We buy teaching equipment by tender for a country's public vocational training centres. Trainees will learn robot painting on small panels, standing beside the machine, so we need a table-mounted six-axis collaborative robot arm with an automatic air spray gun.

1. Supply 300 identical arms a year, so that spares fit every centre.
2. Carry 5 kg at full reach, gun and its mounting included, through a teaching day.
3. Reach at least 950 mm from the shoulder axis to the last wrist axis. Without the gun, every joint turns at least ±140°, at 120°/s or more.
4. Repeat a path within 0.5 mm at full reach.
5. Weigh no more than 25 kg with gun and mounting, so that two people can lift it.
6. Bolt to our cabinet top, which has four M8 slot nuts at 168 x 100 mm. The arm must come off and go back without being taught again.
7. Run from the controller in the cabinet: 48 V at 20 A, 24 V at 3 A and a CAN pair, through one plug.
8. Offer a tool face to ISO 9409-1-50-4-M6, with a 24 V output and an input for other tools.
9. Spray water-borne paint. Paint and atomising air arrive at 3 bar and pilot air at up to 4 bar, in 8 mm hoses. The room isn't an explosive area.
10. Comply with ISO 10218-1 and ISO/TS 15066. At a stop or power loss every joint holds its load. No electric cable may hang outside the arm.
11. Withstand paint mist and wiping with a wet cloth (IP54), at 5 to 35 °C.
12. Let a technician change any failed electronics in the arm within 30 minutes, with hand tools and the arm on its cabinet.
13. The maker should be an established machine builder with machining, sheet-metal, welding, printing and finishing, and suppliers of castings, forgings, mouldings, extrusions, drives and electronics.

**Design reasoning**

**What the arm has to hold**

1. **Load case.** The worst case is the arm stretched out level with 5 kg. I put the load's centre 80 mm beyond the tool face. With links of 514 and 490 mm and wrist offsets of 81 and 69.5 mm, it lies up to 1.17 m from the shoulder: 5 x 9.81 x 1.17 = 57 N m. With estimated link masses the totals are 118 N m at the shoulder and 52 at the elbow. A wrist sees about 9 N m.

**Six joints from three sizes**

2. **Offset wrist.** An in-line wrist makes control simpler, but it needs drives in the forearm and shafts or bevel gears to the tool. I use three equal joints, each square to the next. Base and shoulder each have a large joint, and the elbow has a medium one. An unpowered elbow piece turns the forearm back beside the upper arm.

3. **Strain wave gears.** A planetary gear with 5 arcminutes of play would let the tool move 1.6 mm at 1,085 mm, three times the allowance. Strain wave gears avoid that play and leave a hollow centre for the leads. A second encoder reads each output.

| Joint | Needed | Motor through gear | Gear rated | Brake at output |
|---|---|---|---|---|
| Shoulder | 118 N m | 2.4 x 100 x 0.65 = 156 | 137 | 200 |
| Elbow | 52 | 0.75 x 160 x 0.60 = 72 | 67 | 128 |
| Wrists | 9 | 0.25 x 100 x 0.65 = 16 | 16 | 40 |

The base turns about a vertical axis, so it carries no steady gravity torque; it has the shoulder's drive. At 120°/s the motors turn at 2,000, 3,200 and 2,000 rpm, against windings for 2,400, 4,800 and 5,000.

4. **The housing is the gearbox.** A housed unit would add its own case round the 110 mm gear ring. In the three larger joints I build in component sets, centred by the housing's bore. A slim crossed roller bearing lies round the cup. I estimate 333 N m of tilt at the base: 2 x 333 / 0.108 = 6.2 kN, against 19.3 kN static. At the elbow, 110 N m gives 2.8 kN against 13.7. The wrists use a flat housed unit with its own bearing.

**Links that come apart**

5. **Cast T housings.** Milling a large housing would start from a 136 x 125 x 123 mm block of 5.6 kg. The room behind the motor's seat is wider than the openings at its two ends, which rules out plain die-casting cores. Six housings an arm make 1,800 a year, so I choose sand-cast A356 with sand cores, machined at the seats.

6. **Tubes between flanges.** The upper tube is 88 x 3 mm and the forearm 52 x 2.5, both of 6061-T6. Cast tubes with 5 and 4 mm walls would add about 0.6 kg. At the drives' peaks of 200 and 110 N m, bending stress is 12 and 24 MPa. Each end has a 25 mm bonded lap; the forearm's glue carries about 110,000 / (π x 23.35² x 25) = 2.6 MPa.

7. **One kind of coupling.** A spigot enters a socket, two dowels take the torque, and radial countersunk screws draw the joint shut. At 200 N m each 5 mm dowel carries 200 / (2 x 0.0577) = 1.7 kN. The dowels aren't opposite, so the joint goes together one way only. A rubber band covers the screws.

**Leads inside, hoses outside**

8. **Leads.** A lead that crosses a joint is fed through its cable tube already finished: 18 mm bore in the larger joints and 8 mm in the wrists. It is tied to the board on one side of a joint and clipped to the output on the other, so it twists along the tube and no plug takes the strain.

9. **Hoses.** Three 8 mm hoses need a 17.2 mm circle even without the leads. That would force larger wrist gears, so the hoses run outside, tied to the arm tubes, with loops at elbow and wrist. The price is travel, listed below.

10. **Electronics under the caps.** Each joint has one round drive board with the encoder reader stacked on it. Every lead's plug lies on the cap's side of the board. In the larger joints a thermal pad leads the bridge's heat into the cap.

**Keeping grease and paint apart**

11. **Seals.** Two lip seals keep gear grease from motor, brake and encoders. A third runs on the output flange. O-rings seal caps and couplings, and the screw threads in the spigots are blind so that they don't bypass them.

**Table and gun**

12. **Mounting.** Two slotted bars take the cabinet's bolts. One bar keeps two 5 mm dowels, 92 mm apart, when the foot's four M6 screws are undone. With 0.02 mm of play at each, two fittings can differ by 0.04 / 92 x 1,280 = 0.56 mm at the gun's nozzle. That is too much, so the fitting instructions must have the foot turned clockwise against both dowels before its screws are tightened. The round hole can then still give way by 0.01 mm and the foot slide by 0.02: 0.01 / 92 x 1,280 + 0.02 = 0.16 mm. That step can be forgotten, so a spring plunger that presses the foot round against the dowels has to be added before release; the model has none yet.

13. **Gun.** A bought automatic gun with a 23 mm pilot piston sits on a stud in a bent 4 mm steel bracket. At 3.5 bar the piston pushes with 145 N. A spring closes the needle when the pilot air is vented. A flush socket beside the tool face serves other tools.

**Making, at 300 arms a year**

- Housings and elbow piece: sand-cast, bored, drilled and painted. Casting needs rounded cores and 1.5 mm of stock in the bores.
- Caps, carriers, seal plates, output flanges and tube flanges: turned 6061. Where a seal runs, the output flanges must be hard-anodised; the model so far only has them painted.
- Hubs and motor shafts: turned 42CrMo4; shaft journals and seal tracks are ground.
- Cable tubes: turned and ground stainless steel.
- Arm tubes: drawn stock, cut and faced.
- Foot: milled. Bars: sawn extrusion.
- Tool flange: turned, then milled to leave the socket's pad.
- Bracket: laser-cut and bent. Bands: moulded rubber.
- Bought: gears, motors, brakes, bearings, encoders, seals, connectors, gun, hoses and fittings.

**Assembly and service**

1. Bond stators into carriers and rotors onto shafts. Add wave generator, bearing, brake and motor encoder ring to make a cartridge.
2. Screw the cartridge into its housing. In larger joints add the output hub with its cup and bearing, then the lock ring.
3. Fit output flange and board.
4. Couple base and shoulder on the bench, where a straight driver reaches the lower screws. Build outward, feeding and clipping each lead before its coupling closes.
5. Plug in and tie leads, close caps, fit gun and hoses, and calibrate.

For service, a board comes out after the cap, its plugs, the ties that hold leads to it and four screws. A brake takes longer, since the encoder rings behind it come off first. In the three larger joints the output ring's screw is reached through the branch, so that coupling must be opened.

**Check against the brief**

1. 300 identical arms: met by the design; processes suit the number.
2. 5 kg: met on calculated torque, at 86% of gear rating at the shoulder and 78% at the elbow. Heating over a day and the wrist unit's bearing are to be tested.
3. Reach: met, 514 + 490 + 81 = 1,085 mm. Travel: met by the joints themselves, ±160° at the elbow and ±175° elsewhere. On the cabinet not all of it is usable: the arm can meet the cabinet soon after it passes level, and some wrist poses meet the forearm, so the controller must stop short of both. Speed: met by the windings; under load to be tested.
4. Repeatability: to be tested.
5. Mass: met by estimate, 21.6 kg; to be weighed.
6. Mounting: bolt pattern met; return to position calculated at up to 0.16 mm at the nozzle with the foot turned against its dowels. If that is forgotten it is up to 0.56 mm, more than the 0.5 mm allowed for a path, so this stays open until the plunger is drawn. Whether taught programs still serve is to be tested.
7. Supply: plug and voltages met. At 24 V the brakes take 33.4 W and the boards about 3 W, which is 1.5 A; with 0.5 A for the tool that makes 2.0 of the 3 A: met. Lifting at 120°/s takes about (118/0.65 + 52/0.60 + 27/0.65) x 2.09 / 48 = 13.5 A before winding losses. All joints at full rating would exceed 20 A, so the controller must limit them. To be tested.
8. Tool face and signals: met, with four M6 threads on a 50 mm circle, a 31.5 mm recess and a 6 mm pin hole; the socket has 24 V, 0 V, a switched output and an input.
9. Paint, air and hoses: met at the connections, with 8 mm fittings for 10 bar and a gun for 7 bar against 4 at most; spray quality to be tested.
10. Brakes exceed the static loads, and the only electric cable outside is the supply cord at the foot. Compliance with both standards: missed until the travel limits are safety-rated and the hoses are held close, as set out at the end; the rest is to be tested.
11. IP54 and temperature: to be tested.
12. Access to the boards: met. The 30 minutes are to be tested.
13. Maker: met by the processes chosen. Machining, sheet metal and finishing are such a builder's own work; castings, mouldings, extrusions, drives and electronics come from its suppliers.

**Weak spots I accept**

- With hoses on, the elbow keeps only 160° of travel, wrist 1 90° and wrist 2 100°. Wrist 3 keeps 75°, or 135° in part of wrist 2's range. The controller must enforce this.
- The three wrist axes don't meet in one point, which makes path calculation harder.

**Loose hoses and joints without stops**

- There are no hard stops on the joints. An overrun could trap a trainee or tear a hose, so the travel limits must be safety-rated, cut the motors' power and set the brakes (a large motor's 2.4 N m overcomes the 2 N m of its brake); whether one encoder reader a joint is enough for that has to be worked out.
- The outside hoses can catch on things, a trainee's arm among them. Elastic straps must hold the loops close to the arm and take up the metre of slack at the cabinet's edge, which follows base and shoulder. Where the straps are fixed and how far they must stretch has to be worked out, and the travel that this leaves has to be tested.

The model below has neither of these. Both hold up its release, for the trainees' safety.

design.py (build123d, millimetres) builds the pieces and their assembly, and ends with product, the parts list, where each made piece names the folder of its shop programs. Its other words: bodies: what moves as one, the first standing still; joins: how the copies of a body hold; joints: a tree, each at 0 in the pose drawn; stops: copies that meet at the end of a range; couples: gears, screws, belts and cables; springs: their two ends; cables: drawn only; order: each copy with the way it comes from, and how far; show: about six seconds of the product at work; stands: false if it is held, hung or bolted down; mounted: what a wall, door or bench holds; yearly: how many are made in a year; spec: the ratings, loads, sizes and flows of such a product; drives: what moves each axis; tools: tool points with their payload; unit: two parts of one bought reducer or screw. Part 1 of 4:

FILE: design.py
"""Six-axis collaborative arm, 5 kg, with an automatic air spray gun."""

import functools
import math
from types import SimpleNamespace

from build123d import *


def three_sizes(**rows):
    return [SimpleNamespace(**{name: row[k] for name, row in rows.items()}) for k in range(3)]


def connector(name, across, rows, pitch, amps, rim, high, mated, latch):
    """latch: the height of its barb, if it has one."""
    return SimpleNamespace(name=name, across=across, rows=rows, pitch=pitch, amps=amps, high=high, mated=mated, latch=latch,
                           deep=(rows - 1) * pitch + rim, wide=(across - 1) * pitch + rim, floor=min(2, high / 4))


def berth(plug, heading, offset, back, bend, tie=0):
    """A socket on the cap's side of a board: the way its mouth faces, how far it lies left of the axis, how far along that way the wires leave its plug,
    and their bend into a notch in the board's edge. With tie, they are tied to the board that far from the axis, and bend into the cable tube."""
    return SimpleNamespace(plug=plug, heading=heading, offset=offset, back=back, bend=bend, tie=tie)


def brake_berths(back):
    """The brake's coil and the winding's thermistor have a plug each, side by side at one notch."""
    return {use: berth(plug, SENSOR_ANGLE, offset, back, 3.5) for use, plug, offset in (("brake", BRAKE, 1.1), ("thermistor", THERMISTOR, -4.75))}


# Board connectors; each plug passes the cable tube, slot or notch that its lead runs through
BUS = connector("Bus", 5, 2, 2.5, 8, 3.45, 8.5, 15.5, 0.5)  # 48 V, 24 V and CAN, up to the elbow
WRIST_BUS = connector("Wrist bus", 2, 1, 2.5, 8, 3.45, 8.5, 15.5, 0.5)  # 48 V beyond the elbow
LINK = connector("Link", 3, 1, 1, 2, 2.9, 5.3, 8, 0.35)  # 24 V and CAN beyond the elbow
MOTOR = connector("Motor", 3, 1, 3.5, 15, 4.9, 9, 16, 0)  # bullet contacts, 30 A for a short time
WRIST_MOTOR = connector("Wrist motor", 3, 1, 2.5, 8, 3.45, 8.5, 15.5, 0.5)
BRAKE = connector("Brake", 2, 1, 1, 2, 2.9, 5.3, 8, 0.35)
THERMISTOR = connector("Thermistor", 2, 1, 1, 1, 2.9, 4.3, 6.3, 0)  # of another series than the brake's, so that they can't be swapped
TOOL_LEAD = connector("Tool lead", 4, 1, 1, 2, 2.9, 5.3, 8, 0.35)
ENCODER = connector("Encoder", 3, 2, 1, 1, 2.2, 2, 3, 0)  # stacks the reader on the board
LEAD_ANGLE, SENSOR_ANGLE = 171, 72  # where the phases and the thermistor's pair leave the stator

# Joint modules. A module's z is its axis and points out of the output, its x runs along the
# branch, and z = 0 is the middle of the rubber band on the output coupling.
LARGE, MEDIUM, SMALL = MODULES = three_sizes(
    name=("Large", "Medium", "Small"),
    # housing
    r=(62.5, 48, 36),
    length=(132.5, 111, 87),  # band to the face of the cap
    branch_z=(69.5, 56, 41.5),  # band to the branch's axis
    branch_x=(68.5, 52.5, 39.5),  # axis to the branch's band
    blend=(6, 5, 4),
    wall=(5, 4.5, 4),
    ring=(10, 8, 6),  # the ring that carries the cartridge
    seat_r=(45, 36.5, 27),  # its H7 bore
    mouth_r=(55, 40.5, 29.5),  # opening under the cap
    mark_angle=(36, 36, 78),  # zero mark on the running seam
    mark_turn=(180, 180, 0),  # how far the output is turned when its own mark stands beside it
    # lip seal at the running seam, and the skirt of the output flange that it runs on
    hub_r=(52.5, 37.5, 29),
    seal_r=(57, 42, 33.5),
    seal_width=(5, 5, 4),
    # cap
    cap_screw=(2.5, 2.5, 2),
    cap_screws=(6, 5, 4),
    cap_screw_r=(58, 43.5, 32.2),
    cap_screw_angle=(45, 30, 45),
    cap_ring=(107, 78, 56),  # bore of its O-ring
    # coupling: a spigot in a socket, with an O-ring at its end, and radial screws and two dowels under the band
    band=(10, 8, 6.5),
    groove=(2.5, 1.5, 1.5),  # depth of the band's seat
    band_stretch=(0.9, 0.7, 0.5),  # on the radius, 1.5%
    rim=(1.5, 2.5, 1.75),
    socket_r=(56, 43, 31.5),
    radial_screw=(4, 3, 2.5),
    radial_length=(10, 8, 8),
    radial_screws=(12, 10, 8),
    pin=(5, 4, 3),
    pin_length=(10, 8, 8),
    # strain wave reducer: base, shoulder and elbow have a cup component set built in, the wrists a flat housed unit with its own output bearing
    built_in=(True, True, False),
    gear_size=("32", "25", "17 short"),
    ratio=(100, 160, 100),
    gear_rated=(137, 67, 16),  # N m
    gear_peak=(200, 110, 37),  # the drives' current limits; the two larger gears bear 333 and 176
    gear_grams=((445, 178, 267), (210, 84, 126), (180, 100, 75)),  # fixed part, output, input
    gear_flange_r=(55, 42.5, 32.5),  # circular splines 110 x 14 and 85 x 10, and the unit's flange
    gear_flange=(14, 10, 6.5),
    gear_play=(0.01, 0.01, 0.3),  # the housing's bore centres a circular spline
    gear_front=(44, 35, 23.5),
    gear_rear=(2, 3.5, 1.5),
    gear_bore_r=(12.5, 12.5, 6.8),
    spline_screw=(5, 4, None),
    spline_screw_length=(25, 16, None),
    spline_screw_r=(50, 37.5, None),
    cup_r=(40.3, 31.5, 22),
    cup_reach=(23.8, 21.8, None),  # circular spline to the face of the cup's boss
    boss=(6.8, 5.3, None),
    boss_r=(26, 20, None),
    boss_bore_r=(13, 10, None),
    cup_ring=(3, 1.5, None),  # washer ring under the heads
    cup_screw=(5, 4, None),  # on a friction shim they hold 720 and 320 N m
    cup_screw_length=(16, 12, None),
    cup_screw_r=(20, 15, None),
    # screws that hold the cartridge in the housing. At base and shoulder they are the circular spline's own; at the elbow
    # those would meet the stator, so they go into a plate that is screwed down first
    gear_plate=(0, 7, 0),
    gear_screw=(5, 3, 2.5),
    gear_screw_length=(25, 12, 16),
    gear_screws=(12, 12, 8),
    gear_screw_r=(50, 39.5, 29.5),
    dowel_seat=(6, 6.5, 4.5),
    # output: a slim crossed roller bearing round the cup, 100 x 116 x 8 or 70 x 86 x 8, on a steel hub and behind a lock ring
    output_r=(50, 35, 22),
    roller_r=(58, 43, None),
    roller_kn=(19.3, 13.7, None),  # static; 333 N m of tilt at the base asks 6.3
    lock_r=(60, 45, None),  # M120 x 1 and M90 x 1
    sleeve_r=(45, 32.4, None),  # the hub's bore round the cup
    relief=(12, 10, None),  # width of the hub's recess that clears the cup's floor
    pilot=(1.5, 3.5, 1.5),  # the output stands this deep in its flange
    # The flange's screws are of class 12.9, the larger two sizes on hardened washers; at 9 and 5.5 kN each they hold 650 and 275 N m.
    output_screw=(5, 4, 3),
    output_screw_length=(12, 10, 8),
    output_grip=(4.5, 3.7, 3.3),
    output_sink=(10.5, 9.5, 6),
    output_screws=(12, 12, 8),
    output_screw_r=(40, 28, 17),
    input_r=(21, 19.5, 13),
    input_stub=(7, 3.5, 3),
    input_screw=(3, 3, 2),
    input_screw_length=(30, 20, 16),
    input_screws=(6, 4, 4),
    input_screw_r=(17.75, 17, 10.5),
    # frameless motor
    motor_r=(42.5, 35, 25),
    motor_stack=(23, 10, 8),
    motor_winding=(5.5, 5, 4),
    motor_rim=(3, 2, 1.6),
    motor_gap_r=(31.5, 25.5, 17.5),
    motor_bore_r=(25.5, 20, 13),
    motor_torque=(2.4, 0.75, 0.25),  # N m
    motor_amps=(15.8, 9.9, 3.4),  # at that torque
    motor_rpm=(2400, 4800, 5000),  # as wound, on 48 V
    motor_grams=((341, 120, 191), (89, 103, 72), (50, 29, 33)),  # stack with the copper in its slots, end turns, rotor
    speed=(140, 180, 180),  # degrees a second at the joint
    # carrier, motor shaft and its bearing
    carrier_flange=(3, 2.5, 2),
    lead_r=(36.5, 30.4, 21.3),
    bearing=("6705", "6705", "6702"),
    journal_r=(12.5, 12.5, 7.5),
    shoulder_r=(13.6, 13.6, 8.4),
    bearing_r=(16, 16, 10.5),
    shaft_bore_r=(10.5, 10.5, 6),
    flats=(23.5, 23.5, 14),
    collar_r=(27.5, 22.5, 14),  # the rotor's stop
    # Two lip seals keep the gear's grease from motor, brake and encoders: one in a plate, on the shaft's nose, and one in the shaft, on the cable tube
    nose_r=(22.5, 22.5, 14),
    nose_seal_r=(26, 26, 17.5),
    plate_r=(43.5, 35, 25.5),  # the carrier's mouth
    plate_gap=(0.5, 0.5, 1.6),
    plate=(2, 2, 1),
    tube_seal_r=(13, 13, 7),
    tube_seal=(4, 4, 3),
    # cable tube, and the bearing that steadies it in the motor shaft
    tube_r=(10, 10, 5),
    tube_seat_r=(13.5, 10.5, 5.5),
    steady=("6704", "6704", "6700"),
    steady_r=(13.5, 13.5, 7.5),
    brake_torque=(2, 0.8, 0.4),  # N m
    brake_watts=(7.7, 6, 4),
    brake_grams=((250, 14), (165, 8), (62, 3)),  # body, disc
    brake_r=(32, 27, 19),
    brake_length=(14.5, 14.5, 11.5),
    brake_screw=(3, 3, 2),
    brake_screw_length=(20, 20, 16),
    brake_screw_r=(27.5, 23, 15.8),
    # encoders and drive board on four pillars
    encoder_hub_r=(19.5, 19.5, 13.5),
    encoder_split_r=(18, 18, 12.5),  # the motor's track lies outside it, the output's inside
    track=(3.5, 3.5, 3),
    pillar=(3, 3, 2),
    pillar_flats=(5.5, 5.5, 4),
    pillar_length=(21, 21, 18),
    pillar_r=(42, 32.5, 24),
    board_r=(54, 39.5, 28.5),
    board_hole_r=(9, 5, 3.75),
    berths=({"tube": berth(BUS, 280, 0, -19, 9, 11), "branch": berth(BUS, 0, 0, 41, 7), "motor": berth(MOTOR, 135, 26, 27, 7.5), **brake_berths(42)},
            {"tube": berth(WRIST_BUS, 285, 0, -11, 5, 6.7), "tube link": berth(LINK, 135, 0, -11, 3.5, 6.7), "branch": berth(BUS, 315, 21, 18, 7),
             "motor": berth(MOTOR, 135, 20, 19, 6), **brake_berths(31)},
            {"tube": berth(WRIST_BUS, 285, 0, -9, 4.2, 5.3), "tube link": berth(LINK, 135, 0, -9, 2.2, 5.3), "tool": berth(TOOL_LEAD, 328, 0, -11.5, 3.75, 8.3),
             "branch": berth(WRIST_BUS, 315, 10.5, 17.5, 4.5), "branch link": berth(LINK, 315, 17.5, 14, 4), "motor": berth(WRIST_MOTOR, 135, 14.3, 15, 5), **brake_berths(21.5)}),
    # P-clips anchor the leads on each output flange, and on the tube flange in a joint's branch
    clip_x=(17, 17, 10.5),
    clip_bend=(9, 9, 5.5),
    clip_angle=(240, 252, 270),
    output_clip=(6, 3, 3),
    branch_clip=(6, 6, 3),
    motor_wire=(2.2, 1.8, 1.4),
    gap_pad=((22, 18), (17, 14), None),  # over the bridge; a wrist's loses under 1 W and has none
)

BRANCH_LESS = 0.5  # the branch's radius is this much under the barrel's
STOCK, CAST_ROUND = 1.5, 2  # left in the cored bores, and the core's corners
RUN_GAP = 0.5  # between a housing and its output flange
FIT = 0.025  # off the radius of a pilot
SPIGOT_PLAY = 0.08  # of a coupling, H8/f7
PRESS = 0.025  # interference of dowels and cable tubes, on the diameter
JOURNAL_OVER, STEADY_OVER = 0.012, 0.01  # m5 on the motor shafts, N6 in them
SLIP = 0.005  # off the radius of a fit that a hand pushes together
BEARING_WIDTH, BEARING_WALL, BALL_PLAY = 4, 5, 0.02
# The carrier's bearing locates the motor shaft both ways: the brake clamps its outer ring on a shoulder, and its pressed inner ring lies between
# a shoulder and a snap ring. The steady bearing is pressed into the shaft and slides on the cable tube.
NIP = 0.02  # a clamped bearing ring stands this far proud of its seat
SNAP, SNAP_WIDE, SNAP_GROOVE, SNAP_PLAY = 1.2, 1.4, 0.35, 0.05
LEAD_IN = 0.5
EDGE_BREAK = 0.3  # on turned edges that a hand meets
BAND_PROUD = 0.25
SPIGOT_CORD, SPIGOT_NOSE = 1, 1.1  # a spigot's chamfer squeezes the O-ring by a sixth into the socket's corner, behind all slots and holes
LIP_SQUEEZE, NOSE_SEAL, SEAL_STOP, SEAL_WALL = 0.3, 4, 0.5, 0.8
PIN_PLAY = 0.02  # of a coupling's dowels in their slots
DRAW = 0.1  # a socket's countersinks lie this far off the threads, so that the screws draw its mouth onto the shoulder
MARK, MARK_DEPTH, MARK_LENGTH = 2, 0.6, 1.5
SINK = 0.05  # a countersunk head lies this far under its face
CAP = 2.5
CAP_EDGE = 1.5
CAP_SPIGOT, CAP_WALL = 3.6, 2.4
CORD, CORD_GROOVE, CORD_GLAND, CORD_LAND = 1.5, 2, 1.2, 0.7  # the cap's O-ring is squeezed by a fifth
CAP_SCREW_LENGTH = 6
RING_RUN_OUT = 2.5  # threads go this far past the ring
MOUTH = 7  # length of the ring that takes the cap's screws
UNIT_R, UNIT_HUB = 26.5, 8  # the wrist reducer's case, and the depth of its output
SPLINE_SCREWS, CUP_SCREWS, CUP_WALL, CUP_STEP, CUP_RELIEF, SHIM = 12, 8, 0.8, 0.4, 0.6, 0.15
ROLLER, ROLLER_SHOULDER = 8, 2.2
LOCK_PITCH, LOCK_FLANGE, LOCK_RELIEF, LOCK_GAP, LOCK_HOLE = 1, 2, 1.5, 0.3, 2
PLATE_SINK, PLATE_SINK_DEPTH, PLATE_SPIGOT, PLATE_WALL = 6, 3.3, 2, 1.7  # of the elbow's gear plate
TUBE_WALL, TUBE_COLLAR, TUBE_COLLAR_LENGTH, TUBE_MOUTH = 1, 1, 1.5, 0.8
DOWEL, DOWEL_LENGTH = 3, 8
SLOT_CORNER, SLOT_SPARE = 2.6, 1.6  # of the slots that the stator's plugs pass
CLIP_WIDTH, CLIP_WALL, CLIP_SCREW, CLIP_SCREW_LENGTH, CLIP_THREAD, CLIP_INSET, TOOL_CLIP = 6, 0.8, 3, 6, 5.5, 6, 2
CLIP_EAR = {6: 7, 3: 5.5, 2: 5.5}  # from the bundle to the screw
LEAD_TIE_WIDTH, LEAD_TIE, TIE_SLOT, TIE_SLOT_LENGTH, TIE_NECK = 1.8, 0.7, 1, 2.3, 3
MAGNET_OVERHANG = 2
MOTOR_SLOTS, MOTOR_POLES = 18, 20
BRAKE_PLATE = 1.5
RING_HUB, RING_FACE, RING_LIP, RING_SCREW, RING_SCREW_LENGTH = 3, 1.5, 0.8, 2, 3
CHIP, CHIP_HEIGHT, READING_GAP = 3, 0.9, 0.4
READER, BOARD, BOARD_SCREW_LENGTH = 1.2, 1.6, 10
PEG, PEG_BACK, BULLET_HOLE, BULLET_BACK = 1.7, 5.25, 1.9, 2
NOTCH_BACK, NOTCH_PLAY = 1.5, 1  # a board's notch begins this far behind a plug, and is this much wider each side
GAP_PAD, GAP_PAD_BACK = 10, 3.5  # it begins this far behind the motor's socket
PILLAR_ANGLE, ENCODER_ANGLE, RING_SCREW_ANGLE = 45, 315, 180
WIRE = {BUS.name: 1.6, WRIST_BUS.name: 1.4, LINK.name: 0.7, TOOL_LEAD.name: 0.8}  # fine-stranded, for twisting

for j in MODULES:  # levels along the axis, from the output to the cap
    j.half = j.band / 2
    j.groove_r = j.r - j.groove
    j.spigot_end = j.half - 0.3
    j.back = -j.half - j.rim
    j.front = j.back - RUN_GAP
    j.output = j.back + j.pilot
    j.gear_seat = j.back - j.gear_front
    j.gear_top = j.gear_seat + j.gear_flange
    j.carrier_front = j.gear_seat - j.gear_plate
    j.ledge = j.carrier_front - j.carrier_flange
    j.nose = j.gear_seat - RUN_GAP
    j.nose_seal_end = j.nose - SEAL_STOP - NOSE_SEAL
    j.plate_end = j.gear_seat - j.plate_gap - j.plate
    j.ring_end = j.ledge - j.ring
    j.gear_end = j.gear_seat - j.gear_rear
    j.input_end = j.gear_end - j.input_stub
    j.stack_front = j.gear_end - 2 - j.motor_winding
    j.stack_end = j.stack_front - j.motor_stack
    j.rotor_end = j.stack_end - MAGNET_OVERHANG
    j.wall_front = j.stack_end - j.motor_winding - 1
    j.wall_end = j.wall_front - BEARING_WALL
    j.bearing_end = j.wall_end - NIP
    j.bearing_front = j.bearing_end + BEARING_WIDTH
    j.room_r = j.motor_r - j.motor_rim + 0.2
    j.brake_end = j.wall_end - j.brake_length
    j.reader_front = j.wall_end - j.pillar_length
    j.encoder_end = j.reader_front + CHIP_HEIGHT + READING_GAP
    j.shaft_end = j.encoder_end + RING_FACE
    j.encoder_front = j.shaft_end + RING_HUB
    j.tube_end = j.encoder_end - RING_HUB
    j.board_front = j.reader_front - READER - ENCODER.mated
    j.board_top = j.board_front - BOARD
    j.rear = CAP - j.length
    j.front_bore_r = j.gear_flange_r + j.gear_play
    j.carrier_r = round(j.front_bore_r - 0.3, 1)
    j.seal_end = j.front - j.seal_width
    j.hub_end = j.seal_end - (LOCK_FLANGE if j.built_in else 0.5)
    j.roller_end = j.hub_end - ROLLER
    j.hub_floor = j.gear_top + j.cup_reach + SHIM if j.built_in else j.output - UNIT_HUB
    j.boss_end = j.hub_floor - SHIM - j.boss if j.built_in else None
    j.steady_end = j.input_end - BEARING_WIDTH
    j.tube_seal_end = j.steady_end - RUN_GAP - j.tube_seal
    j.tube_bore_r = j.tube_r - TUBE_WALL
    j.tube_front = j.output + TUBE_COLLAR_LENGTH
    j.ring_hub_r = j.tube_r + RING_SCREW_LENGTH
    j.encoder_r = j.encoder_split_r + j.track
    j.flats_front = j.brake_end + 4 * BRAKE_PLATE

# Links
UPPER_ARM, FOREARM = 514, 490  # axis to axis
UPPER_R, UPPER_WALL = 44, 3
FORE_R, FORE_WALL = 26, 2.5
SHOULDER_NECK, ELBOW_NECK, FORE_NECK, WRIST_NECK = 50, 36, 44, 48  # band to the end of the tube
SHOULDER_MOUTH_R, ELBOW_MOUTH_R, FORE_MOUTH_R, WRIST_MOUTH_R = 45, 33.5, 33.5, 22  # bores under the spigots
ELBOW_BORE_R, ELBOW_LIP = 37, 6
ELBOW_RIM, SEAM, SEAM_R = 6.7, 0.6, 46.5  # the dark seam under the rim of the elbow's flange
LAP, BOND = 25, 0.15  # bonded lap inside the tubes and its glue line
UPPER_TUBE = UPPER_ARM - LARGE.branch_x - MEDIUM.branch_x - SHOULDER_NECK - ELBOW_NECK
FORE_TUBE = FOREARM - MEDIUM.branch_x - SMALL.branch_x - FORE_NECK - WRIST_NECK

# Pose, in degrees: the shoulder's heading from +x, the upper arm from upright, the forearm from
# straight, and the wrist's three turns
HEADING, LEAN, BEND, WRIST_1, WRIST_2, WRIST_3 = -68, 16.7, 74.8, 113.2, 66, 10
TRAVEL, ELBOW_TRAVEL = 175, 160

# Foot and mounting bars
BAR_LENGTH, BAR_WIDTH, BAR_HEIGHT, BAR_SHIFT = 260, 45, 15, -10
SLOT, SLOT_LIP, SLOT_ROOM, SLOT_DEPTH, SLOT_PITCH, EDGE_GROOVE = 6.2, 2.5, 11.4, 9.2, 27, 4
LOW_SLOT, LOW_SLOT_ROOM = 4.2, 7.4
SLOT_NUT, SLOT_NUT_NOSE = 5.5, 0.9
TABLE_BOLT_X, TABLE_BOLT, FOOT_SCREW = 84, 25, 22
FOOT_HEIGHT = 37  # sole to band
FOOT_FLOOR, FOOT_ROOM_R = 5, 54
SOLE_PIN, SOLE_PIN_LENGTH, SOLE_PIN_X, SOLE_PIN_DEPTH, SOLE_SLOT = 5, 10, 46, 6, 1  # two dowels locate the foot, in a reamed hole and a slot
SOLE_DRILL, SOLE_DRILL_DEPTH = 4.8, 7  # ahead of the reamer
LUG_PITCH, LUG_R, LUG_HEIGHT, LUG_BLEND = 100, 10, 12, 7
INLET_Y, INLET_Z, INLET_WIDTH, INLET_HEIGHT, INLET_THREAD = 70, 15.5, 30, 30, 20
SOCKET_THREAD, PLUG_END = 13, 84

# Tool flange, ISO 9409-1-50-4-M6
TOOL_BODY, TOOL_FACE, TOOL_R = 20.5, 28, 31.5
TOOL_SCREW_R, TOOL_RECESS_R, TOOL_RECESS, TOOL_PIN = 25, 15.75, 6, 6
TOOL_ROOM_R, TOOL_ROOM, PAD_BLANK_R, TOOL_SOCKET_LENGTH = 19, 20, 40, 16
SOCKET_COLLAR_R, SOCKET_COLLAR = 5, 2
PAD_ANGLE, PAD_R, PAD_WIDTH, PAD_BLEND, PAD_START, TOOL_SOCKET_Z = 22.5, 38, 22, 3.2, 7, 14

# Gun bracket and stud, in the tool flange's axes
SHEET, SHEET_BEND = 4, 4
BRACKET_Y, BRACKET_HALF, BRACKET_END = 30.5, 26, 128.5
BRACKET_CUT_TOP, BRACKET_CUT_LOW = (24, 24.5), (11, 7)  # across, along
STUD_X, STUD_Z, STUD_R, STUD_THREAD, STUD_LENGTH = 14.5, 118, 5, 12, 36
STUD_HEAD_R, STUD_TIP_R, STUD_HEAD, STUD_FLOOR, STUD_FLAT, STUD_FLAT_LENGTH = 10.5, 7.5, 9, 4, 1, 12
NUT_HEIGHT = 6

# Spray gun: its z is the needle's axis, measured from the tool's band; x points down
GUN_X, GUN_Y = -1.5, 7
GUN_KNOB, GUN_CYLINDER, GUN_BLOCK, GUN_WINDOW, GUN_HEAD, GUN_NECK = 58, 76, 101, 127, 143, 163
GUN_RING, GUN_NOSE, GUN_FACE, GUN_HORN = 171, 176, 183, 191
GUN_HALF, GUN_BLOCK_HALF, GUN_BLOCK_X, GUN_BELLY = 10, 12, 33.5, 12
GUN_CYLINDER_R, GUN_PISTON_R, GUN_NOSE_R, GUN_RING_R = 14, 11.5, 12, 15.5
NEEDLE_R, NEEDLE_STROKE, PISTON_FRONT, PISTON = 1.5, 3, 97, 5
PAINT_Z, PAINT_NECK, AIR_X, AIR_Y, AIR_TILT = 154, 3, 24.5, 9, 11
AIR_PLATE, AIR_PLATE_HALF, AIR_WAY_Y = 6, 14.5, 6
KNOB_THREAD, NOZZLE_THREAD, CLAMP_LENGTH = 5, 5, 30
NIPPLE, NIPPLE_START, NIPPLE_END = 9.73, 2.5, 9.5  # G1/8
FITTING_FLATS, FITTING_HEX, FITTING_LENGTH, COLLAR = 13, 15, 26, 3
FITTING_KEY = 5  # inner hexagon
HOSE, HOSE_SEAT = 8, 11
TIE_WIDTH, TIE, HOSE_TIE_WIDTH, HOSE_TIE = 4.8, 1.3, 2.5, 1
TAIL, TAIL_ANGLE = 32, 62
HOSE_PITCH = HOSE + 0.3

# Metric screws: pitch, clearance hole, head of ISO 4762, key
PITCH = {2: 0.4, 2.5: 0.45, 3: 0.5, 4: 0.7, 5: 0.8, 6: 1, 8: 1.25}
CLEAR = {2: 2.4, 2.5: 2.9, 3: 3.4, 4: 4.5, 5: 5.5, 6: 6.6, 8: 9}
HEAD = {2: 3.8, 2.5: 4.5, 3: 5.5, 4: 7, 5: 8.5, 6: 10, 8: 13}
KEY = {2: 1.5, 2.5: 2, 3: 2.5, 4: 3, 5: 4, 6: 5, 8: 6}
SUNK_HEAD = {2: 3.8, 2.5: 4.7, 3: 5.6, 4: 7.5}  # DIN 965
WASHER = {4: (4.3, 9, 0.8), 5: (5.3, 10, 1), 6: (6.4, 12, 1.6), 8: (8.4, 16, 1.6)}

UP = (Align.CENTER, Align.CENTER, Align.MIN)
DOWN = (Align.CENTER, Align.CENTER, Align.MAX)


# ---------------------------------------------------------------- features that pieces share
def section(*points):
    """Half section of a turned shape from (r, z); a third value chamfers that corner, or rounds it if negative."""
    with BuildSketch(Plane.XZ) as half:
        Polygon(*[p[:2] for p in points], align=None)
        for r, z, *edge in points:
            if edge:
                corner = half.vertices().sort_by_distance((r, z))[0]
                chamfer(corner, edge[0]) if edge[0] > 0 else fillet(corner, -edge[0])
    return half.sketch


def ring_section(inner, outer, z0, z1):
    return section((inner, z0), (outer, z0), (outer, z1), (inner, z1))


def eased_ring(inner, outer, z0, z1):
    return section((inner, z0, 0.3), (outer, z0), (outer, z1), (inner, z1, 0.3))


def polar(r, angle):
    return r * math.cos(math.radians(angle)), r * math.sin(math.radians(angle))


def circle_of(r, count, start=0):
    return [polar(r, start + k * 360 / count) for k in range(count)]


def facing(points, z, way=1):
    """Places on the level z whose own z points along way."""
    return [Pos(x, y, z) * Rot(0 if way > 0 else 180, 0, 0) for x, y in points]


def outward(angle, r, z=0):
    return Rot(0, 0, angle) * Pos(r, 0, z) * Rot(0, 90, 0)


def radial(j, r, z=0):
    """Places of a coupling's screws at the radius r, with z outward."""
    return [outward((k + 0.5) * 360 / j.radial_screws, r, z) for k in range(j.radial_screws)]


def socket_sinks(j):
    return radial(j, j.groove_r - DRAW / 2, DRAW)


def pin_angles(j):
    """A coupling's two dowels stand a screw's pitch short of opposite, so that it goes together one way only."""
    return 0, 180 - 360 / j.radial_screws


def pin_places(j, r):
    return [outward(angle, r) for angle in pin_angles(j)]


def pin_foot_r(j):
    return j.groove_r - 0.5 - j.pin_length


def pin_seat(j):
    return j.socket_r - pin_foot_r(j)


def slot_end(j):
    return j.pin / 2 + 0.3


def zero_mark(j, turn=0):
    return [polar(j.r + MARK / 2 - MARK_DEPTH, j.mark_angle - turn)]


def branch(j):
    """The coupling on a housing's branch; like every coupling's, its z points into the socket."""
    return Pos(j.branch_x, 0, -j.branch_z) * Rot(0, -90, 0)


def drilled(places, d, depth):
    with Locations(*places):
        Cylinder(d / 2, depth, align=DOWN, mode=Mode.SUBTRACT)


def tap_drill_depth(d, depth):
    return depth + 3 * PITCH[d]


def tapped(places, d, depth):
    """Blind threads, with the tap drill's hole under them."""
    drilled(places, d, depth)
    drilled(places, d - PITCH[d], tap_drill_depth(d, depth))


def countersunk(places, d, depth):
    top, hole = SUNK_HEAD[d] / 2 + SINK, CLEAR[d] / 2
    cutter = revolve(section((0, -depth), (hole, -depth), (hole, hole - top), (top + 1, 1), (top + 1, 2), (0, 2)), Axis.Z, mode=Mode.PRIVATE)
    with Locations(*places):
        add(cutter, mode=Mode.SUBTRACT)


def socket_cut(j, at):
    """Bore, band seat and dowel slots of a coupling's socket."""
    with BuildPart() as cut:
        revolve(section((0, -j.half - 1), (j.socket_r + LEAD_IN + 1, -j.half - 1), (j.socket_r, -j.half + LEAD_IN), (j.socket_r, j.half), (0, j.half)), Axis.Z)
        revolve(ring_section(j.groove_r, j.r + 10, -j.half - 1, j.half), Axis.Z)
        with Locations(*[Rot(0, 0, angle) * Pos(j.socket_r, 0, slot_end(j)) for angle in pin_angles(j)]):
            Box(2 * (j.r - j.socket_r), j.pin + PIN_PLAY, slot_end(j) + j.half + 1, align=DOWN)
    return at * cut.part


def socket_screws(j, at):
    countersunk([at * p for p in socket_sinks(j)], j.radial_screw, j.groove_r - j.socket_r + 0.5)


def spigot(j):
    r = j.socket_r - SPIGOT_PLAY / 2
    return [(r, j.spigot_end, SPIGOT_NOSE), (r, -j.half), (j.r, -j.half)]


def spigot_thread(j):
    return j.radial_length - (j.groove_r - j.socket_r) + 1


def spigot_fastenings(j):  # blind, so that nothing passes the O-ring by them
    tapped(radial(j, j.socket_r), j.radial_screw, spigot_thread(j))
    drilled(pin_places(j, j.socket_r), j.pin - PRESS, pin_seat(j) + 0.5)


def gear_holes(j):
    return circle_of(j.gear_screw_r, j.gear_screws, 180 / j.gear_screws)


def gear_dowel(j):
    return [(-j.gear_screw_r, 0)]


def spline_holes(j):
    return circle_of(j.spline_screw_r, SPLINE_SCREWS) if j.gear_plate else gear_holes(j)


def cup_holes(j):
    return circle_of(j.cup_screw_r, CUP_SCREWS)


def lock_holes(j):
    return circle_of(j.seal_r - LOCK_HOLE / 2 - 0.5, 6)


def output_holes(j):
    return circle_of(j.output_screw_r, j.output_screws)


def output_dowel(j):
    return [polar(j.output_screw_r, 180 / j.output_screws)]


def input_holes(j):
    return circle_of(j.input_screw_r, j.input_screws)


def brake_holes(j):
    return circle_of(j.brake_screw_r, 3)


def pillar_holes(j):
    return circle_of(j.pillar_r, 4, PILLAR_ANGLE)


def lead_slots(j):
    """Angle, inner radius and width of the two slots in a carrier's rim that pass the stator's plugs."""
    return [(angle, j.room_r - c.deep - 3 * c.latch - SLOT_SPARE, c.wide + 2 * NOTCH_PLAY) for angle, c in ((LEAD_ANGLE, j.berths["motor"].plug), (SENSOR_ANGLE, THERMISTOR))]


def output_clip(j):
    """Where a P-clip's screw enters an output flange. The bundle runs along x, on the -y side."""
    return Pos(-j.clip_x, CLIP_EAR[j.output_clip], j.spigot_end)


def branch_clip(j):
    """The same on the end of a tube flange, where the clip holds the bundle over the mouth."""
    return Rot(0, 0, j.clip_angle - 90) * Pos(0, j.socket_r - CLIP_INSET, j.spigot_end)


def cap_holes(j):
    return circle_of(j.cap_screw_r, j.cap_screws, j.cap_screw_angle)


CAP_THREAD = CAP_SCREW_LENGTH - CAP + 0.8
LUGS = [(x * LUG_PITCH / 2, y * LUG_PITCH / 2) for x in (1, -1) for y in (1, -1)]
SOLE_PINS = [(x * SOLE_PIN_X, (LUG_PITCH - SLOT_PITCH) / 2) for x in (1, -1)]
TOOL_HOLES = circle_of(TOOL_SCREW_R, 4, 45)
TOOL_PIN_HOLE = [(0, -TOOL_SCREW_R)]
TOOL_THREAD, TOOL_PIN_DEPTH = 10, 7
TOOL_SOCKET = outward(PAD_ANGLE, PAD_R, TOOL_SOCKET_Z)
INLET = Pos(0, INLET_Y, INLET_Z) * Rot(-90, 0, 0)


# ---------------------------------------------------------------- cast housings
def tee(j, front, rear, mouth):
    """Barrel and branch with their blend, cut off at the three faces."""
    with BuildPart() as body:
        with Locations((0, 0, -j.branch_z)):
            Cylinder(j.r, 4 * j.r, rotation=(0, 0, 180))
            Cylinder(j.r - BRANCH_LESS, 1.6 * j.r, rotation=(0, 90, 0), align=UP)
        fillet([e for e in body.edges() if e.geom_type not in (GeomType.LINE, GeomType.CIRCLE)], j.blend)
        with Locations((mouth, 0, rear)):
            Box(4 * j.r, 4 * j.r, front - rear, align=(Align.MAX, Align.CENTER, Align.MIN), mode=Mode.INTERSECT)
    return body.part


def core(j, powered, beyond):
    """The room that the sand core leaves, running on by beyond past each face."""
    room, mouth = j.r - j.wall, j.mouth_r - STOCK
    if powered:
        bore, seat = j.front_bore_r - STOCK, j.seat_r - STOCK
        wide = j.roller_r - STOCK if j.built_in else bore
        step = [(wide, j.roller_end + STOCK + 2, -CAST_ROUND), (bore, j.roller_end + STOCK - 1, -CAST_ROUND)] if wide > bore + 1 else []
        front = [(0, j.front + beyond), (wide if step else bore, j.front + beyond), *step,
                 (bore, j.ledge + STOCK + 0.5, -CAST_ROUND), (seat, j.ledge + STOCK), (seat, j.ring_end), (room, j.ring_end - 2, -CAST_ROUND)]
    else:
        bore = j.socket_r - STOCK
        front = [(0, j.half + beyond), (bore, j.half + beyond), (bore, -j.half - 2), (room, -j.half - 6)]
    branch_core = Pos(0, 0, -j.branch_z) * Cylinder(j.socket_r - STOCK, j.branch_x + j.half + beyond, rotation=(0, 90, 0), align=UP, mode=Mode.PRIVATE)
    with BuildPart() as arm:
        add(branch_core)
        if powered:  # the barrel's wall bridges the branch round the reducer
            Cylinder(j.r - 1.5, 2 * j.length, rotation=(0, 0, 180), mode=Mode.SUBTRACT)
            fillet([e for e in arm.edges() if e.geom_type not in (GeomType.LINE, GeomType.CIRCLE)], CAST_ROUND)
            add(split(branch_core, Plane.XY.offset(j.ring_end - 2.5), Keep.BOTTOM, mode=Mode.PRIVATE))
    with BuildPart() as sand:
        revolve(section(*front, (room, j.rear + MOUTH + room - mouth), (mouth, j.rear + MOUTH), (mouth, j.rear - beyond), (0, j.rear - beyond)), Axis.Z)
        add(arm.part)
    return sand.part


def mouth_cut(j):
    return section((0, j.rear - 1), (j.mouth_r + LEAD_IN + 1, j.rear - 1), (j.mouth_r, j.rear + LEAD_IN), (j.mouth_r, j.rear + MOUTH + STOCK + 1), (0, j.rear + MOUTH + STOCK + 1))


def front_bore(j, thread_stock=0):
    """From the running seam inward: the lock ring's thread and the output bearing's seat, or the lip seal's; then the gear's bore and the cartridge's seat"""
    if j.built_in:
        thread, end, seat = j.lock_r - thread_stock, j.hub_end - LOCK_GAP, j.roller_r + SLIP
        shoulder = [(seat, j.gear_top), (j.front_bore_r, j.gear_top - LEAD_IN)] if j.gear_plate else [(seat, j.roller_end), (j.front_bore_r, j.roller_end, 0.3)]
        mouth = [(j.lock_r + 0.2, j.front), (thread, j.front - 0.2 - thread_stock), (thread, end), (seat, end, 0.3), *shoulder]
    else:
        mouth = [(j.seal_r + LEAD_IN, j.front), (j.seal_r, j.front - LEAD_IN), (j.seal_r, j.seal_end), (j.front_bore_r, j.seal_end)]
    return [*mouth, (j.front_bore_r, j.ledge), (j.seat_r, j.ledge, LEAD_IN), (j.seat_r, j.ring_end - 1)]


def housing(j):
    with BuildPart() as part:
        add(tee(j, j.front, j.rear, j.branch_x + j.half))
        add(core(j, True, 1), mode=Mode.SUBTRACT)
        revolve(section((0, j.front), *front_bore(j), (0, j.ring_end - 1)), Axis.Z, mode=Mode.SUBTRACT)
        if j.built_in:  # the thread's relief
            revolve(ring_section(j.roller_r, j.lock_r + 0.1, j.hub_end - LOCK_GAP, j.hub_end - LOCK_GAP + LOCK_RELIEF), Axis.Z, mode=Mode.SUBTRACT)
        drilled(facing(zero_mark(j), j.front), MARK, MARK_LENGTH)
        tapped(facing(gear_holes(j), j.ledge), j.gear_screw, j.ring + RING_RUN_OUT)
        drilled(facing(gear_dowel(j), j.ledge), DOWEL - PRESS, j.dowel_seat)
        revolve(mouth_cut(j), Axis.Z, mode=Mode.SUBTRACT)
        tapped(facing(cap_holes(j), j.rear, -1), j.cap_screw, CAP_THREAD)
        add(socket_cut(j, branch(j)), mode=Mode.SUBTRACT)
        socket_screws(j, branch(j))
    return part.part


def make_large_housing():
    return housing(LARGE)


def make_medium_housing():
    return housing(MEDIUM)


def make_small_housing():
    return housing(SMALL)


def make_elbow_piece():
    j, end = MEDIUM, Rot(180, 0, 0)
    with BuildPart() as part:
        add(tee(j, j.half, j.rear, j.branch_x + j.half))
        add(core(j, False, 1), mode=Mode.SUBTRACT)
        revolve(mouth_cut(j), Axis.Z, mode=Mode.SUBTRACT)
        tapped(facing(cap_holes(j), j.rear, -1), j.cap_screw, CAP_THREAD)
        for at in (end, branch(j)):
            add(socket_cut(j, at), mode=Mode.SUBTRACT)
            socket_screws(j, at)
    return part.part


# ---------------------------------------------------------------- turned pieces of a joint
def cap_section(j):
    lip = j.rear + CAP_SPIGOT
    return section((0, -j.length), (j.r, -j.length, -CAP_EDGE), (j.r, j.rear), (j.mouth_r - 0.05, j.rear), (j.mouth_r - 0.05, lip, 0.3),
                   (j.mouth_r - CAP_WALL, lip), (j.mouth_r - CAP_WALL, j.rear), (0, j.rear))


def cap(j):
    with BuildPart() as part:
        revolve(cap_section(j), Axis.Z)
        revolve(ring_section(j.mouth_r - CORD_GLAND, j.mouth_r, j.rear + CORD_LAND, j.rear + CORD_LAND + CORD_GROOVE), Axis.Z, mode=Mode.SUBTRACT)
        countersunk(facing(cap_holes(j), -j.length, -1), j.cap_screw, CAP)
    return part.part


def make_large_cap():
    return cap(LARGE)


def make_medium_cap():
    return cap(MEDIUM)


def make_small_cap():
    return cap(SMALL)


def band(j):  # smaller than its seat, which it grips
    bore = j.groove_r - j.band_stretch
    with BuildPart() as part:
        revolve(section((bore, -j.half), (j.r + BAND_PROUD, -j.half, -0.5), (j.r + BAND_PROUD, j.half, -0.5), (bore, j.half)), Axis.Z)
    return part.part


def make_large_band():
    return band(LARGE)


def make_medium_band():
    return band(MEDIUM)


def make_small_band():
    return band(SMALL)


def output_flange_section(j):
    dish, room, pilot = j.tube_r + 2.5, j.tube_seat_r + TUBE_COLLAR + 0.5, j.output_r + FIT
    if j.built_in:  # the skirt is centred on the hub and clamps the bearing's inner ring
        skirt = [(j.hub_r, j.hub_end - NIP, LEAD_IN), (pilot, j.hub_end - NIP, 0.3)]
    else:
        skirt = [(j.hub_r, j.hub_end, 0.8), (UNIT_R + RUN_GAP, j.hub_end), (UNIT_R + RUN_GAP, j.back), (pilot, j.back, 0.3)]
    return section((j.tube_r, j.spigot_end - 1), (dish, j.spigot_end - 1), (dish, j.spigot_end), *spigot(j), (j.r, j.back, 0.3), (j.hub_r, j.back), *skirt,
                   (pilot, j.output), (room, j.output), (room, j.tube_front + 0.5), (j.tube_r, j.tube_front + 0.5))


def output_flange(j):
    web = j.spigot_end - j.output
    with BuildPart() as part:
        revolve(output_flange_section(j), Axis.Z)
        drilled(facing(output_holes(j), j.spigot_end), CLEAR[j.output_screw], web)
        drilled(facing(output_holes(j), j.spigot_end), j.output_sink, web - j.output_grip)
        drilled(facing(output_dowel(j), j.spigot_end), DOWEL - PRESS, web)
        drilled([output_clip(j)], CLIP_SCREW, web)
        spigot_fastenings(j)
        drilled(facing(zero_mark(j, j.mark_turn), -j.half), MARK, j.rim)
    return part.part


def make_large_output_flange():
    return output_flange(LARGE)


def make_medium_output_flange():
    return output_flange(MEDIUM)


def make_small_output_flange():
    return output_flange(SMALL)


def output_hub_section(j):
    seat, shoulder, end = j.output_r - SLIP, j.output_r + ROLLER_SHOULDER, j.roller_end - ROLLER_SHOULDER
    return section((j.tube_seat_r, j.output, 0.3), (seat, j.output, LEAD_IN), (seat, j.roller_end), (shoulder, j.roller_end), (shoulder, end),
                   (j.sleeve_r, end, LEAD_IN), (j.sleeve_r, j.hub_floor, -1), (j.tube_seat_r, j.hub_floor))


def output_hub(j):  # joins the cup's boss to the output bearing and flange
    web = j.output - j.hub_floor
    with BuildPart() as part:
        revolve(output_hub_section(j), Axis.Z)
        revolve(ring_section(j.boss_r, j.boss_r + j.relief, j.hub_floor, j.hub_floor + CUP_RELIEF), Axis.Z, mode=Mode.SUBTRACT)
        drilled(facing(cup_holes(j), j.output), j.cup_screw, web)
        drilled(facing(output_holes(j), j.output), j.output_screw, web)
        drilled(facing(output_dowel(j), j.output), DOWEL + 2 * FIT, web)
    return part.part


def make_large_output_hub():
    return output_hub(LARGE)


def make_medium_output_hub():
    return output_hub(MEDIUM)


def cup_ring_section(j):
    bore, back = j.boss_bore_r + 0.2, j.boss_end - j.cup_ring
    return section((bore, back), (j.boss_r, back), (j.boss_r, j.boss_end, 0.3), (bore, j.boss_end, 0.3))


def cup_ring(j):
    with BuildPart() as part:
        revolve(cup_ring_section(j), Axis.Z)
        drilled(facing(cup_holes(j), j.boss_end), CLEAR[j.cup_screw], j.cup_ring)
    return part.part


def make_large_cup_ring():
    return cup_ring(LARGE)


def make_medium_cup_ring():
    return cup_ring(MEDIUM)


def lock_ring_section(j):
    return section((j.seal_r, j.front, LEAD_IN), (j.lock_r, j.front, 0.7), (j.lock_r, j.hub_end, 0.7), (j.hub_r + 0.8, j.hub_end), (j.hub_r + 0.8, j.seal_end), (j.seal_r, j.seal_end))


def lock_ring(j):  # clamps the output bearing's outer ring and carries the lip seal; a pin spanner turns it
    with BuildPart() as part:
        revolve(lock_ring_section(j), Axis.Z)
        drilled(facing(lock_holes(j), j.seal_end), LOCK_HOLE, LOCK_FLANGE)
    return part.part


def make_large_lock_ring():
    return lock_ring(LARGE)


def make_medium_lock_ring():
    return lock_ring(MEDIUM)


def bearing_spacer_section():
    j = MEDIUM
    outer, bore, lip = j.roller_r - FIT, j.spline_screw_r + HEAD[j.spline_screw] / 2 + 0.2, j.roller_r - 2.8
    return section((bore, j.gear_top), (outer, j.gear_top, 0.3), (outer, j.roller_end), (lip, j.roller_end), (lip, j.roller_end - 3), (bore, j.roller_end - 4))


def make_bearing_spacer():  # the elbow's circular spline leaves no shoulder in the housing, so its output bearing stands on this
    with BuildPart() as part:
        revolve(bearing_spacer_section(), Axis.Z)
    return part.part


def tube_fits(j):
    """The cable tube's ground outline: pressed into the output, it centres a built-in gear's cup, and slides through bearing, seal and encoder ring."""
    seat, tail = j.tube_seat_r + PRESS / 2, j.tube_r - SLIP
    if j.built_in and j.boss_bore_r > j.tube_r:
        neck = [(j.boss_bore_r - SLIP, j.hub_floor), (j.boss_bore_r - SLIP, j.boss_end), (tail, j.boss_end - j.boss_bore_r + j.tube_r)]
    else:
        neck = [(tail, j.hub_floor)]
    return [(seat, j.output), (seat, j.hub_floor + 1), *neck, (tail, j.tube_end)]


def cable_tube_section(j, grinding_stock=0):
    collar, (*fits, end) = j.tube_seat_r + TUBE_COLLAR, [(r + grinding_stock, z) for r, z in tube_fits(j)]
    return section((j.tube_bore_r, j.tube_front, -TUBE_MOUTH), (collar, j.tube_front, 0.3), (collar, j.output), *fits, (*end, 0.3), (j.tube_bore_r, j.tube_end))


def cable_tube(j):  # it carries the output's encoder ring
    with BuildPart() as part:
        revolve(cable_tube_section(j), Axis.Z)
    return part.part


def make_large_cable_tube():
    return cable_tube(LARGE)


def make_medium_cable_tube():
    return cable_tube(MEDIUM)


def make_small_cable_tube():
    return cable_tube(SMALL)


def seal_plate_section(j):
    stop, boss, front = j.nose_seal_r - 1, j.nose_seal_r + SEAL_WALL, j.plate_end + j.plate
    seat = [(boss, j.plate_end), (boss, j.nose_seal_end), (j.nose_seal_r, j.nose_seal_end, 0.3), (j.nose_seal_r, j.nose - SEAL_STOP), (stop, j.nose - SEAL_STOP), (stop, j.nose)]
    if j.gear_plate:
        cup, room, end = j.cup_r + 1, j.plate_r - PLATE_WALL, j.carrier_front - PLATE_SPIGOT
        return section((room, j.nose_seal_end + 0.5), (j.nose_seal_r, j.nose_seal_end + 0.5, 0.3), *seat[3:], (cup, j.nose), (cup, j.gear_seat), (j.carrier_r, j.gear_seat),
                       (j.carrier_r, j.carrier_front), (j.plate_r, j.carrier_front), (j.plate_r, end, 0.3), (room, end))
    return section(*seat, *([(boss, j.nose), (boss, front)] if front < j.nose else []), (j.plate_r, front), (j.plate_r, j.plate_end, 0.2))


def seal_plate(j):  # bonded into the carrier's mouth
    with BuildPart() as part:
        revolve(seal_plate_section(j), Axis.Z)
    return part.part


def make_large_seal_plate():
    return seal_plate(LARGE)


def make_small_seal_plate():
    return seal_plate(SMALL)


def make_gear_plate():  # the elbow's seal plate, which also carries the circular spline
    j = MEDIUM
    with BuildPart() as part:
        revolve(seal_plate_section(j), Axis.Z)
        drilled(facing(spline_holes(j), j.gear_seat), j.spline_screw, j.gear_plate)
        drilled(facing(gear_holes(j), j.gear_seat), CLEAR[j.gear_screw], j.gear_plate)
        drilled(facing(gear_holes(j), j.gear_seat), PLATE_SINK, PLATE_SINK_DEPTH)
    return part.part


def carrier_section(j):
    outer, pilot, stator = j.seat_r - FIT, j.plate_r + FIT, j.motor_r + FIT
    mouth = [] if j.gear_plate else [(stator, j.plate_end, 0.1), (pilot, j.plate_end)]
    return section((pilot, j.carrier_front, LEAD_IN), (j.carrier_r, j.carrier_front), (j.carrier_r, j.ledge), (outer, j.ledge), (outer, j.wall_end, LEAD_IN),
                   (j.bearing_r + SLIP, j.wall_end, LEAD_IN), (j.bearing_r + SLIP, j.bearing_front), (j.bearing_r - 1.2, j.bearing_front), (j.bearing_r - 1.2, j.wall_front),
                   (j.room_r, j.wall_front), (j.room_r, j.stack_end), (stator, j.stack_end), *mouth)


def carrier_thread(j):
    return j.wall_front - j.wall_end + 2 * PITCH[j.pillar]

def carrier(j):
    with BuildPart() as part:
        revolve(carrier_section(j), Axis.Z)
        drilled(facing(gear_holes(j), j.carrier_front), CLEAR[j.gear_screw], j.carrier_flange)
        drilled(facing(gear_dowel(j), j.carrier_front), DOWEL + 2 * FIT, j.carrier_flange)
        drilled(facing(brake_holes(j), j.wall_front), j.brake_screw, BEARING_WALL)
        tapped(facing(pillar_holes(j), j.wall_end, -1), j.pillar, carrier_thread(j))
        with BuildSketch(Plane.XY.offset(j.wall_end)):
            for angle, inner, width in lead_slots(j):
                with PolarLocations(inner, 1, angle):
                    RectangleRounded(j.seat_r, width, SLOT_CORNER, align=(Align.MIN, Align.CENTER))
        extrude(amount=BEARING_WALL + SLOT_SPARE, mode=Mode.SUBTRACT)
    return part.part


def make_large_motor_carrier():
    return carrier(LARGE)


def make_medium_motor_carrier():
    return carrier(MEDIUM)


def make_small_motor_carrier():
    return carrier(SMALL)


def motor_shaft_section(j, grinding_stock=0):
    journal, relieved, track = j.journal_r + JOURNAL_OVER / 2 + grinding_stock, j.journal_r - FIT, j.nose_r + grinding_stock
    seat, steady, rotor_front = j.motor_bore_r - 0.015, j.steady_r - STEADY_OVER / 2, j.stack_front + MAGNET_OVERHANG
    collar = [(track, j.nose_seal_end - RUN_GAP), (j.collar_r, j.nose_seal_end - RUN_GAP), (j.collar_r, rotor_front)] if j.collar_r > j.nose_r else [(track, rotor_front)]
    return section((j.input_r + FIT, j.nose, 0.3), (track, j.nose, 0.4 + grinding_stock), *collar, (seat, rotor_front), (seat, j.rotor_end, 0.3), (j.shoulder_r, j.rotor_end),
                   (j.shoulder_r, j.bearing_front), (journal, j.bearing_front), (journal, j.bearing_end), (relieved, j.bearing_end - 1), (relieved, j.encoder_front), (j.flats / 2 - FIT, j.encoder_front),
                   (j.flats / 2 - FIT, j.shaft_end, 0.3), (j.shaft_bore_r, j.shaft_end, 0.3), (j.shaft_bore_r, j.tube_seal_end), (j.tube_seal_r, j.tube_seal_end), (j.tube_seal_r, j.steady_end),
                   (steady, j.steady_end), (steady, j.input_end, 0.3), (j.input_r + FIT, j.input_end))


def motor_shaft(j):
    with BuildPart() as part:
        revolve(motor_shaft_section(j), Axis.Z)
        revolve(ring_section(j.journal_r - SNAP_GROOVE, j.shoulder_r, j.bearing_end - SNAP - SNAP_PLAY, j.bearing_end), Axis.Z, mode=Mode.SUBTRACT)
        drilled(facing(input_holes(j), j.input_end), CLEAR[j.input_screw], j.input_end - j.rotor_end)
        with Locations(*[(0, y * (j.flats / 2 + 2), j.flats_front) for y in (1, -1)]):  # two flats drive the brake's disc
            Box(2 * j.journal_r, 4, j.flats_front - j.shaft_end, align=DOWN, mode=Mode.SUBTRACT)
    return part.part


def make_large_motor_shaft():
    return motor_shaft(LARGE)


def make_medium_motor_shaft():
    return motor_shaft(MEDIUM)


def make_small_motor_shaft():
    return motor_shaft(SMALL)


def on_board(b, along, across=0):
    """A point of a berth on the board, which lies face down in its joint, so that its y is the joint's -y."""
    return tuple((Rot(0, 0, -b.heading) * Pos(along, -b.offset - across)).position)[:2]


def socket_rear(b):
    return b.back - b.plug.mated


def board_outline(j):
    with BuildSketch() as outline:
        Circle(j.board_r)
        for b in j.berths.values():
            if not b.tie:
                with Locations(on_board(b, b.back + NOTCH_BACK)):
                    Rectangle(j.board_r, b.plug.wide + 2 * NOTCH_PLAY, rotation=-b.heading, align=(Align.MIN, Align.CENTER), mode=Mode.SUBTRACT)
        fillet(outline.vertices().filter_by(lambda v: abs(v.Y) > 0.01), 0.8)
    return outline.sketch


def tie_neck(c):
    """Width of the board between the two slots that a lead's tie goes through."""
    return max(TIE_NECK, c.across * WIRE[c.name])


def tie_slots(b):
    with BuildSketch() as slots, Locations(*[on_board(b, -b.tie, side * (tie_neck(b.plug) + TIE_SLOT) / 2) for side in (1, -1)]):
        SlotOverall(TIE_SLOT_LENGTH, TIE_SLOT, rotation=-b.heading)
    return slots.sketch


def drive_board(j):  # the parts under the cap stand on z = BOARD
    with BuildPart() as part:
        extrude(board_outline(j), BOARD)
        drilled(facing([(0, 0)], BOARD), 2 * j.board_hole_r, BOARD)
        drilled(facing(pillar_holes(j), BOARD), j.pillar + 0.2, BOARD)
        for b in j.berths.values():
            c = b.plug
            if b.tie:
                extrude(tie_slots(b), BOARD, mode=Mode.SUBTRACT)
            if c in (BUS, WRIST_BUS, WRIST_MOTOR):
                drilled(facing([on_board(b, socket_rear(b) + PEG_BACK, side * (c.across - 1) * c.pitch / 2) for side in (1, -1)], BOARD), PEG, BOARD)
            if c is MOTOR:
                drilled(facing([on_board(b, socket_rear(b) - BULLET_BACK, y) for _, y in contacts(c)], BOARD), BULLET_HOLE, BOARD)
    return part.part


def make_large_drive_board():
    return drive_board(LARGE)


def make_medium_drive_board():
    return drive_board(MEDIUM)


def make_small_drive_board():
    return drive_board(SMALL)


# ---------------------------------------------------------------- tubes and their flanges
def lap(tube_r, wall, neck, bore):
    """Shoulder and bonded spigot that take a tube."""
    seat = tube_r - wall - BOND
    return [(tube_r, -neck), (seat, -neck), (seat, -neck - LAP, 1), (bore, -neck - LAP, LEAD_IN)]


def shoulder_flange_section():
    j = LARGE
    return section((SHOULDER_MOUTH_R, j.spigot_end), *spigot(j), (j.r, -8.5, -1), (54, -8.5), (53.5, -9), (UPPER_R, -9, -9), *lap(UPPER_R, UPPER_WALL, SHOULDER_NECK, 37.5),
                   (37.5, -SHOULDER_NECK + 4), (40, -SHOULDER_NECK + 8), (40, -8), (SHOULDER_MOUTH_R, -3))


def elbow_flange_section():
    j = MEDIUM
    return section((ELBOW_MOUTH_R, j.spigot_end), *spigot(j), (j.r, -ELBOW_RIM, EDGE_BREAK), (47.3, -ELBOW_RIM), (47.3, -10.7), (UPPER_R, -14, -8), *lap(UPPER_R, UPPER_WALL, ELBOW_NECK, ELBOW_BORE_R),
                   (ELBOW_BORE_R, ELBOW_MOUTH_R - ELBOW_BORE_R - ELBOW_LIP), (ELBOW_MOUTH_R, -ELBOW_LIP))


def forearm_flange_section():
    j = MEDIUM
    return section((FORE_MOUTH_R, j.spigot_end), *spigot(j), (j.r, -7.5, -1), (41, -7.5), (41, -8.5), (FORE_R, -23, -25), *lap(FORE_R, FORE_WALL, FORE_NECK, 20),
                   (20, -24), (FORE_MOUTH_R, -6))


def wrist_flange_section():
    j = SMALL
    return section((WRIST_MOUTH_R, j.spigot_end), *spigot(j), (j.r, -5, EDGE_BREAK), (34.5, -5), (34.5, -6), (FORE_R, -22, -45), *lap(FORE_R, FORE_WALL, WRIST_NECK, 20),
                   (20, -24), (WRIST_MOUTH_R, -8))


def tube_flange(j, half_section, clipped=True):
    with BuildPart() as part:
        revolve(half_section, Axis.Z)
        spigot_fastenings(j)
        if clipped:
            tapped([branch_clip(j)], CLIP_SCREW, CLIP_THREAD)
    return part.part


def make_shoulder_flange():
    return tube_flange(LARGE, shoulder_flange_section())


def make_elbow_flange():
    with BuildPart() as part:
        add(tube_flange(MEDIUM, elbow_flange_section()))
        revolve(ring_section(SEAM_R, MEDIUM.r, -ELBOW_RIM - SEAM, -ELBOW_RIM), Axis.Z, mode=Mode.SUBTRACT)
    return part.part


def make_forearm_flange():
    return tube_flange(MEDIUM, forearm_flange_section(), clipped=False)


def make_wrist_flange():
    return tube_flange(SMALL, wrist_flange_section())


def tube_section(r, wall, length):
    return section((r - wall, 0, LEAD_IN), (r, 0), (r, length), (r - wall, length, LEAD_IN))


def make_upper_tube():
    with BuildPart() as part:
        revolve(tube_section(UPPER_R, UPPER_WALL, UPPER_TUBE), Axis.Z)
    return part.part


def make_forearm_tube():
    with BuildPart() as part:
        revolve(tube_section(FORE_R, FORE_WALL, FORE_TUBE), Axis.Z)
    return part.part


# ---------------------------------------------------------------- foot and bars
def foot_outline(lugs):
    with BuildSketch() as outline:
        Circle(LARGE.r)
        with Locations((0, INLET_Y - 15)):
            RectangleRounded(INLET_WIDTH, 30, 2)
        if lugs:
            with PolarLocations(math.hypot(*LUGS[0]) - LUG_R, 4, 45):
                SlotCenterToCenter(2 * LUG_R, 2 * LUG_R)
        fillet([v for v in outline.vertices() if abs(math.hypot(v.X, v.Y) - LARGE.r) < 0.01 and abs(v.Y) > 1], LUG_BLEND)
    return outline.sketch


def sole_slot():
    with BuildSketch() as slot, Locations(SOLE_PINS[1]):
        SlotCenterToCenter(SOLE_SLOT, SOLE_PIN + PIN_PLAY)
    return slot.sketch


FOOT_SOCKET = Pos(0, 0, FOOT_HEIGHT) * Rot(180, 0, 0)


def make_foot():
    j = LARGE
    with BuildPart() as part:
        Cylinder(j.r, FOOT_HEIGHT + j.half, align=UP)
        extrude(foot_outline(False), INLET_HEIGHT)
        extrude(foot_outline(True), LUG_HEIGHT)
        drilled(facing([(0, 0)], FOOT_HEIGHT), 2 * FOOT_ROOM_R, FOOT_HEIGHT - FOOT_FLOOR)
        add(socket_cut(j, FOOT_SOCKET), mode=Mode.SUBTRACT)
        socket_screws(j, FOOT_SOCKET)
        drilled(facing(LUGS, LUG_HEIGHT), CLEAR[6], LUG_HEIGHT)
        drilled(facing(SOLE_PINS[:1], 0, -1), SOLE_PIN + PIN_PLAY, SOLE_PIN_DEPTH)
        drilled(facing(SOLE_PINS[:1], 0, -1), SOLE_DRILL, SOLE_DRILL_DEPTH)
        extrude(sole_slot(), SOLE_PIN_DEPTH, mode=Mode.SUBTRACT)
        drilled([INLET], INLET_THREAD, INLET_Y - FOOT_ROOM_R + 2)  # M20 x 1.5
    return part.part
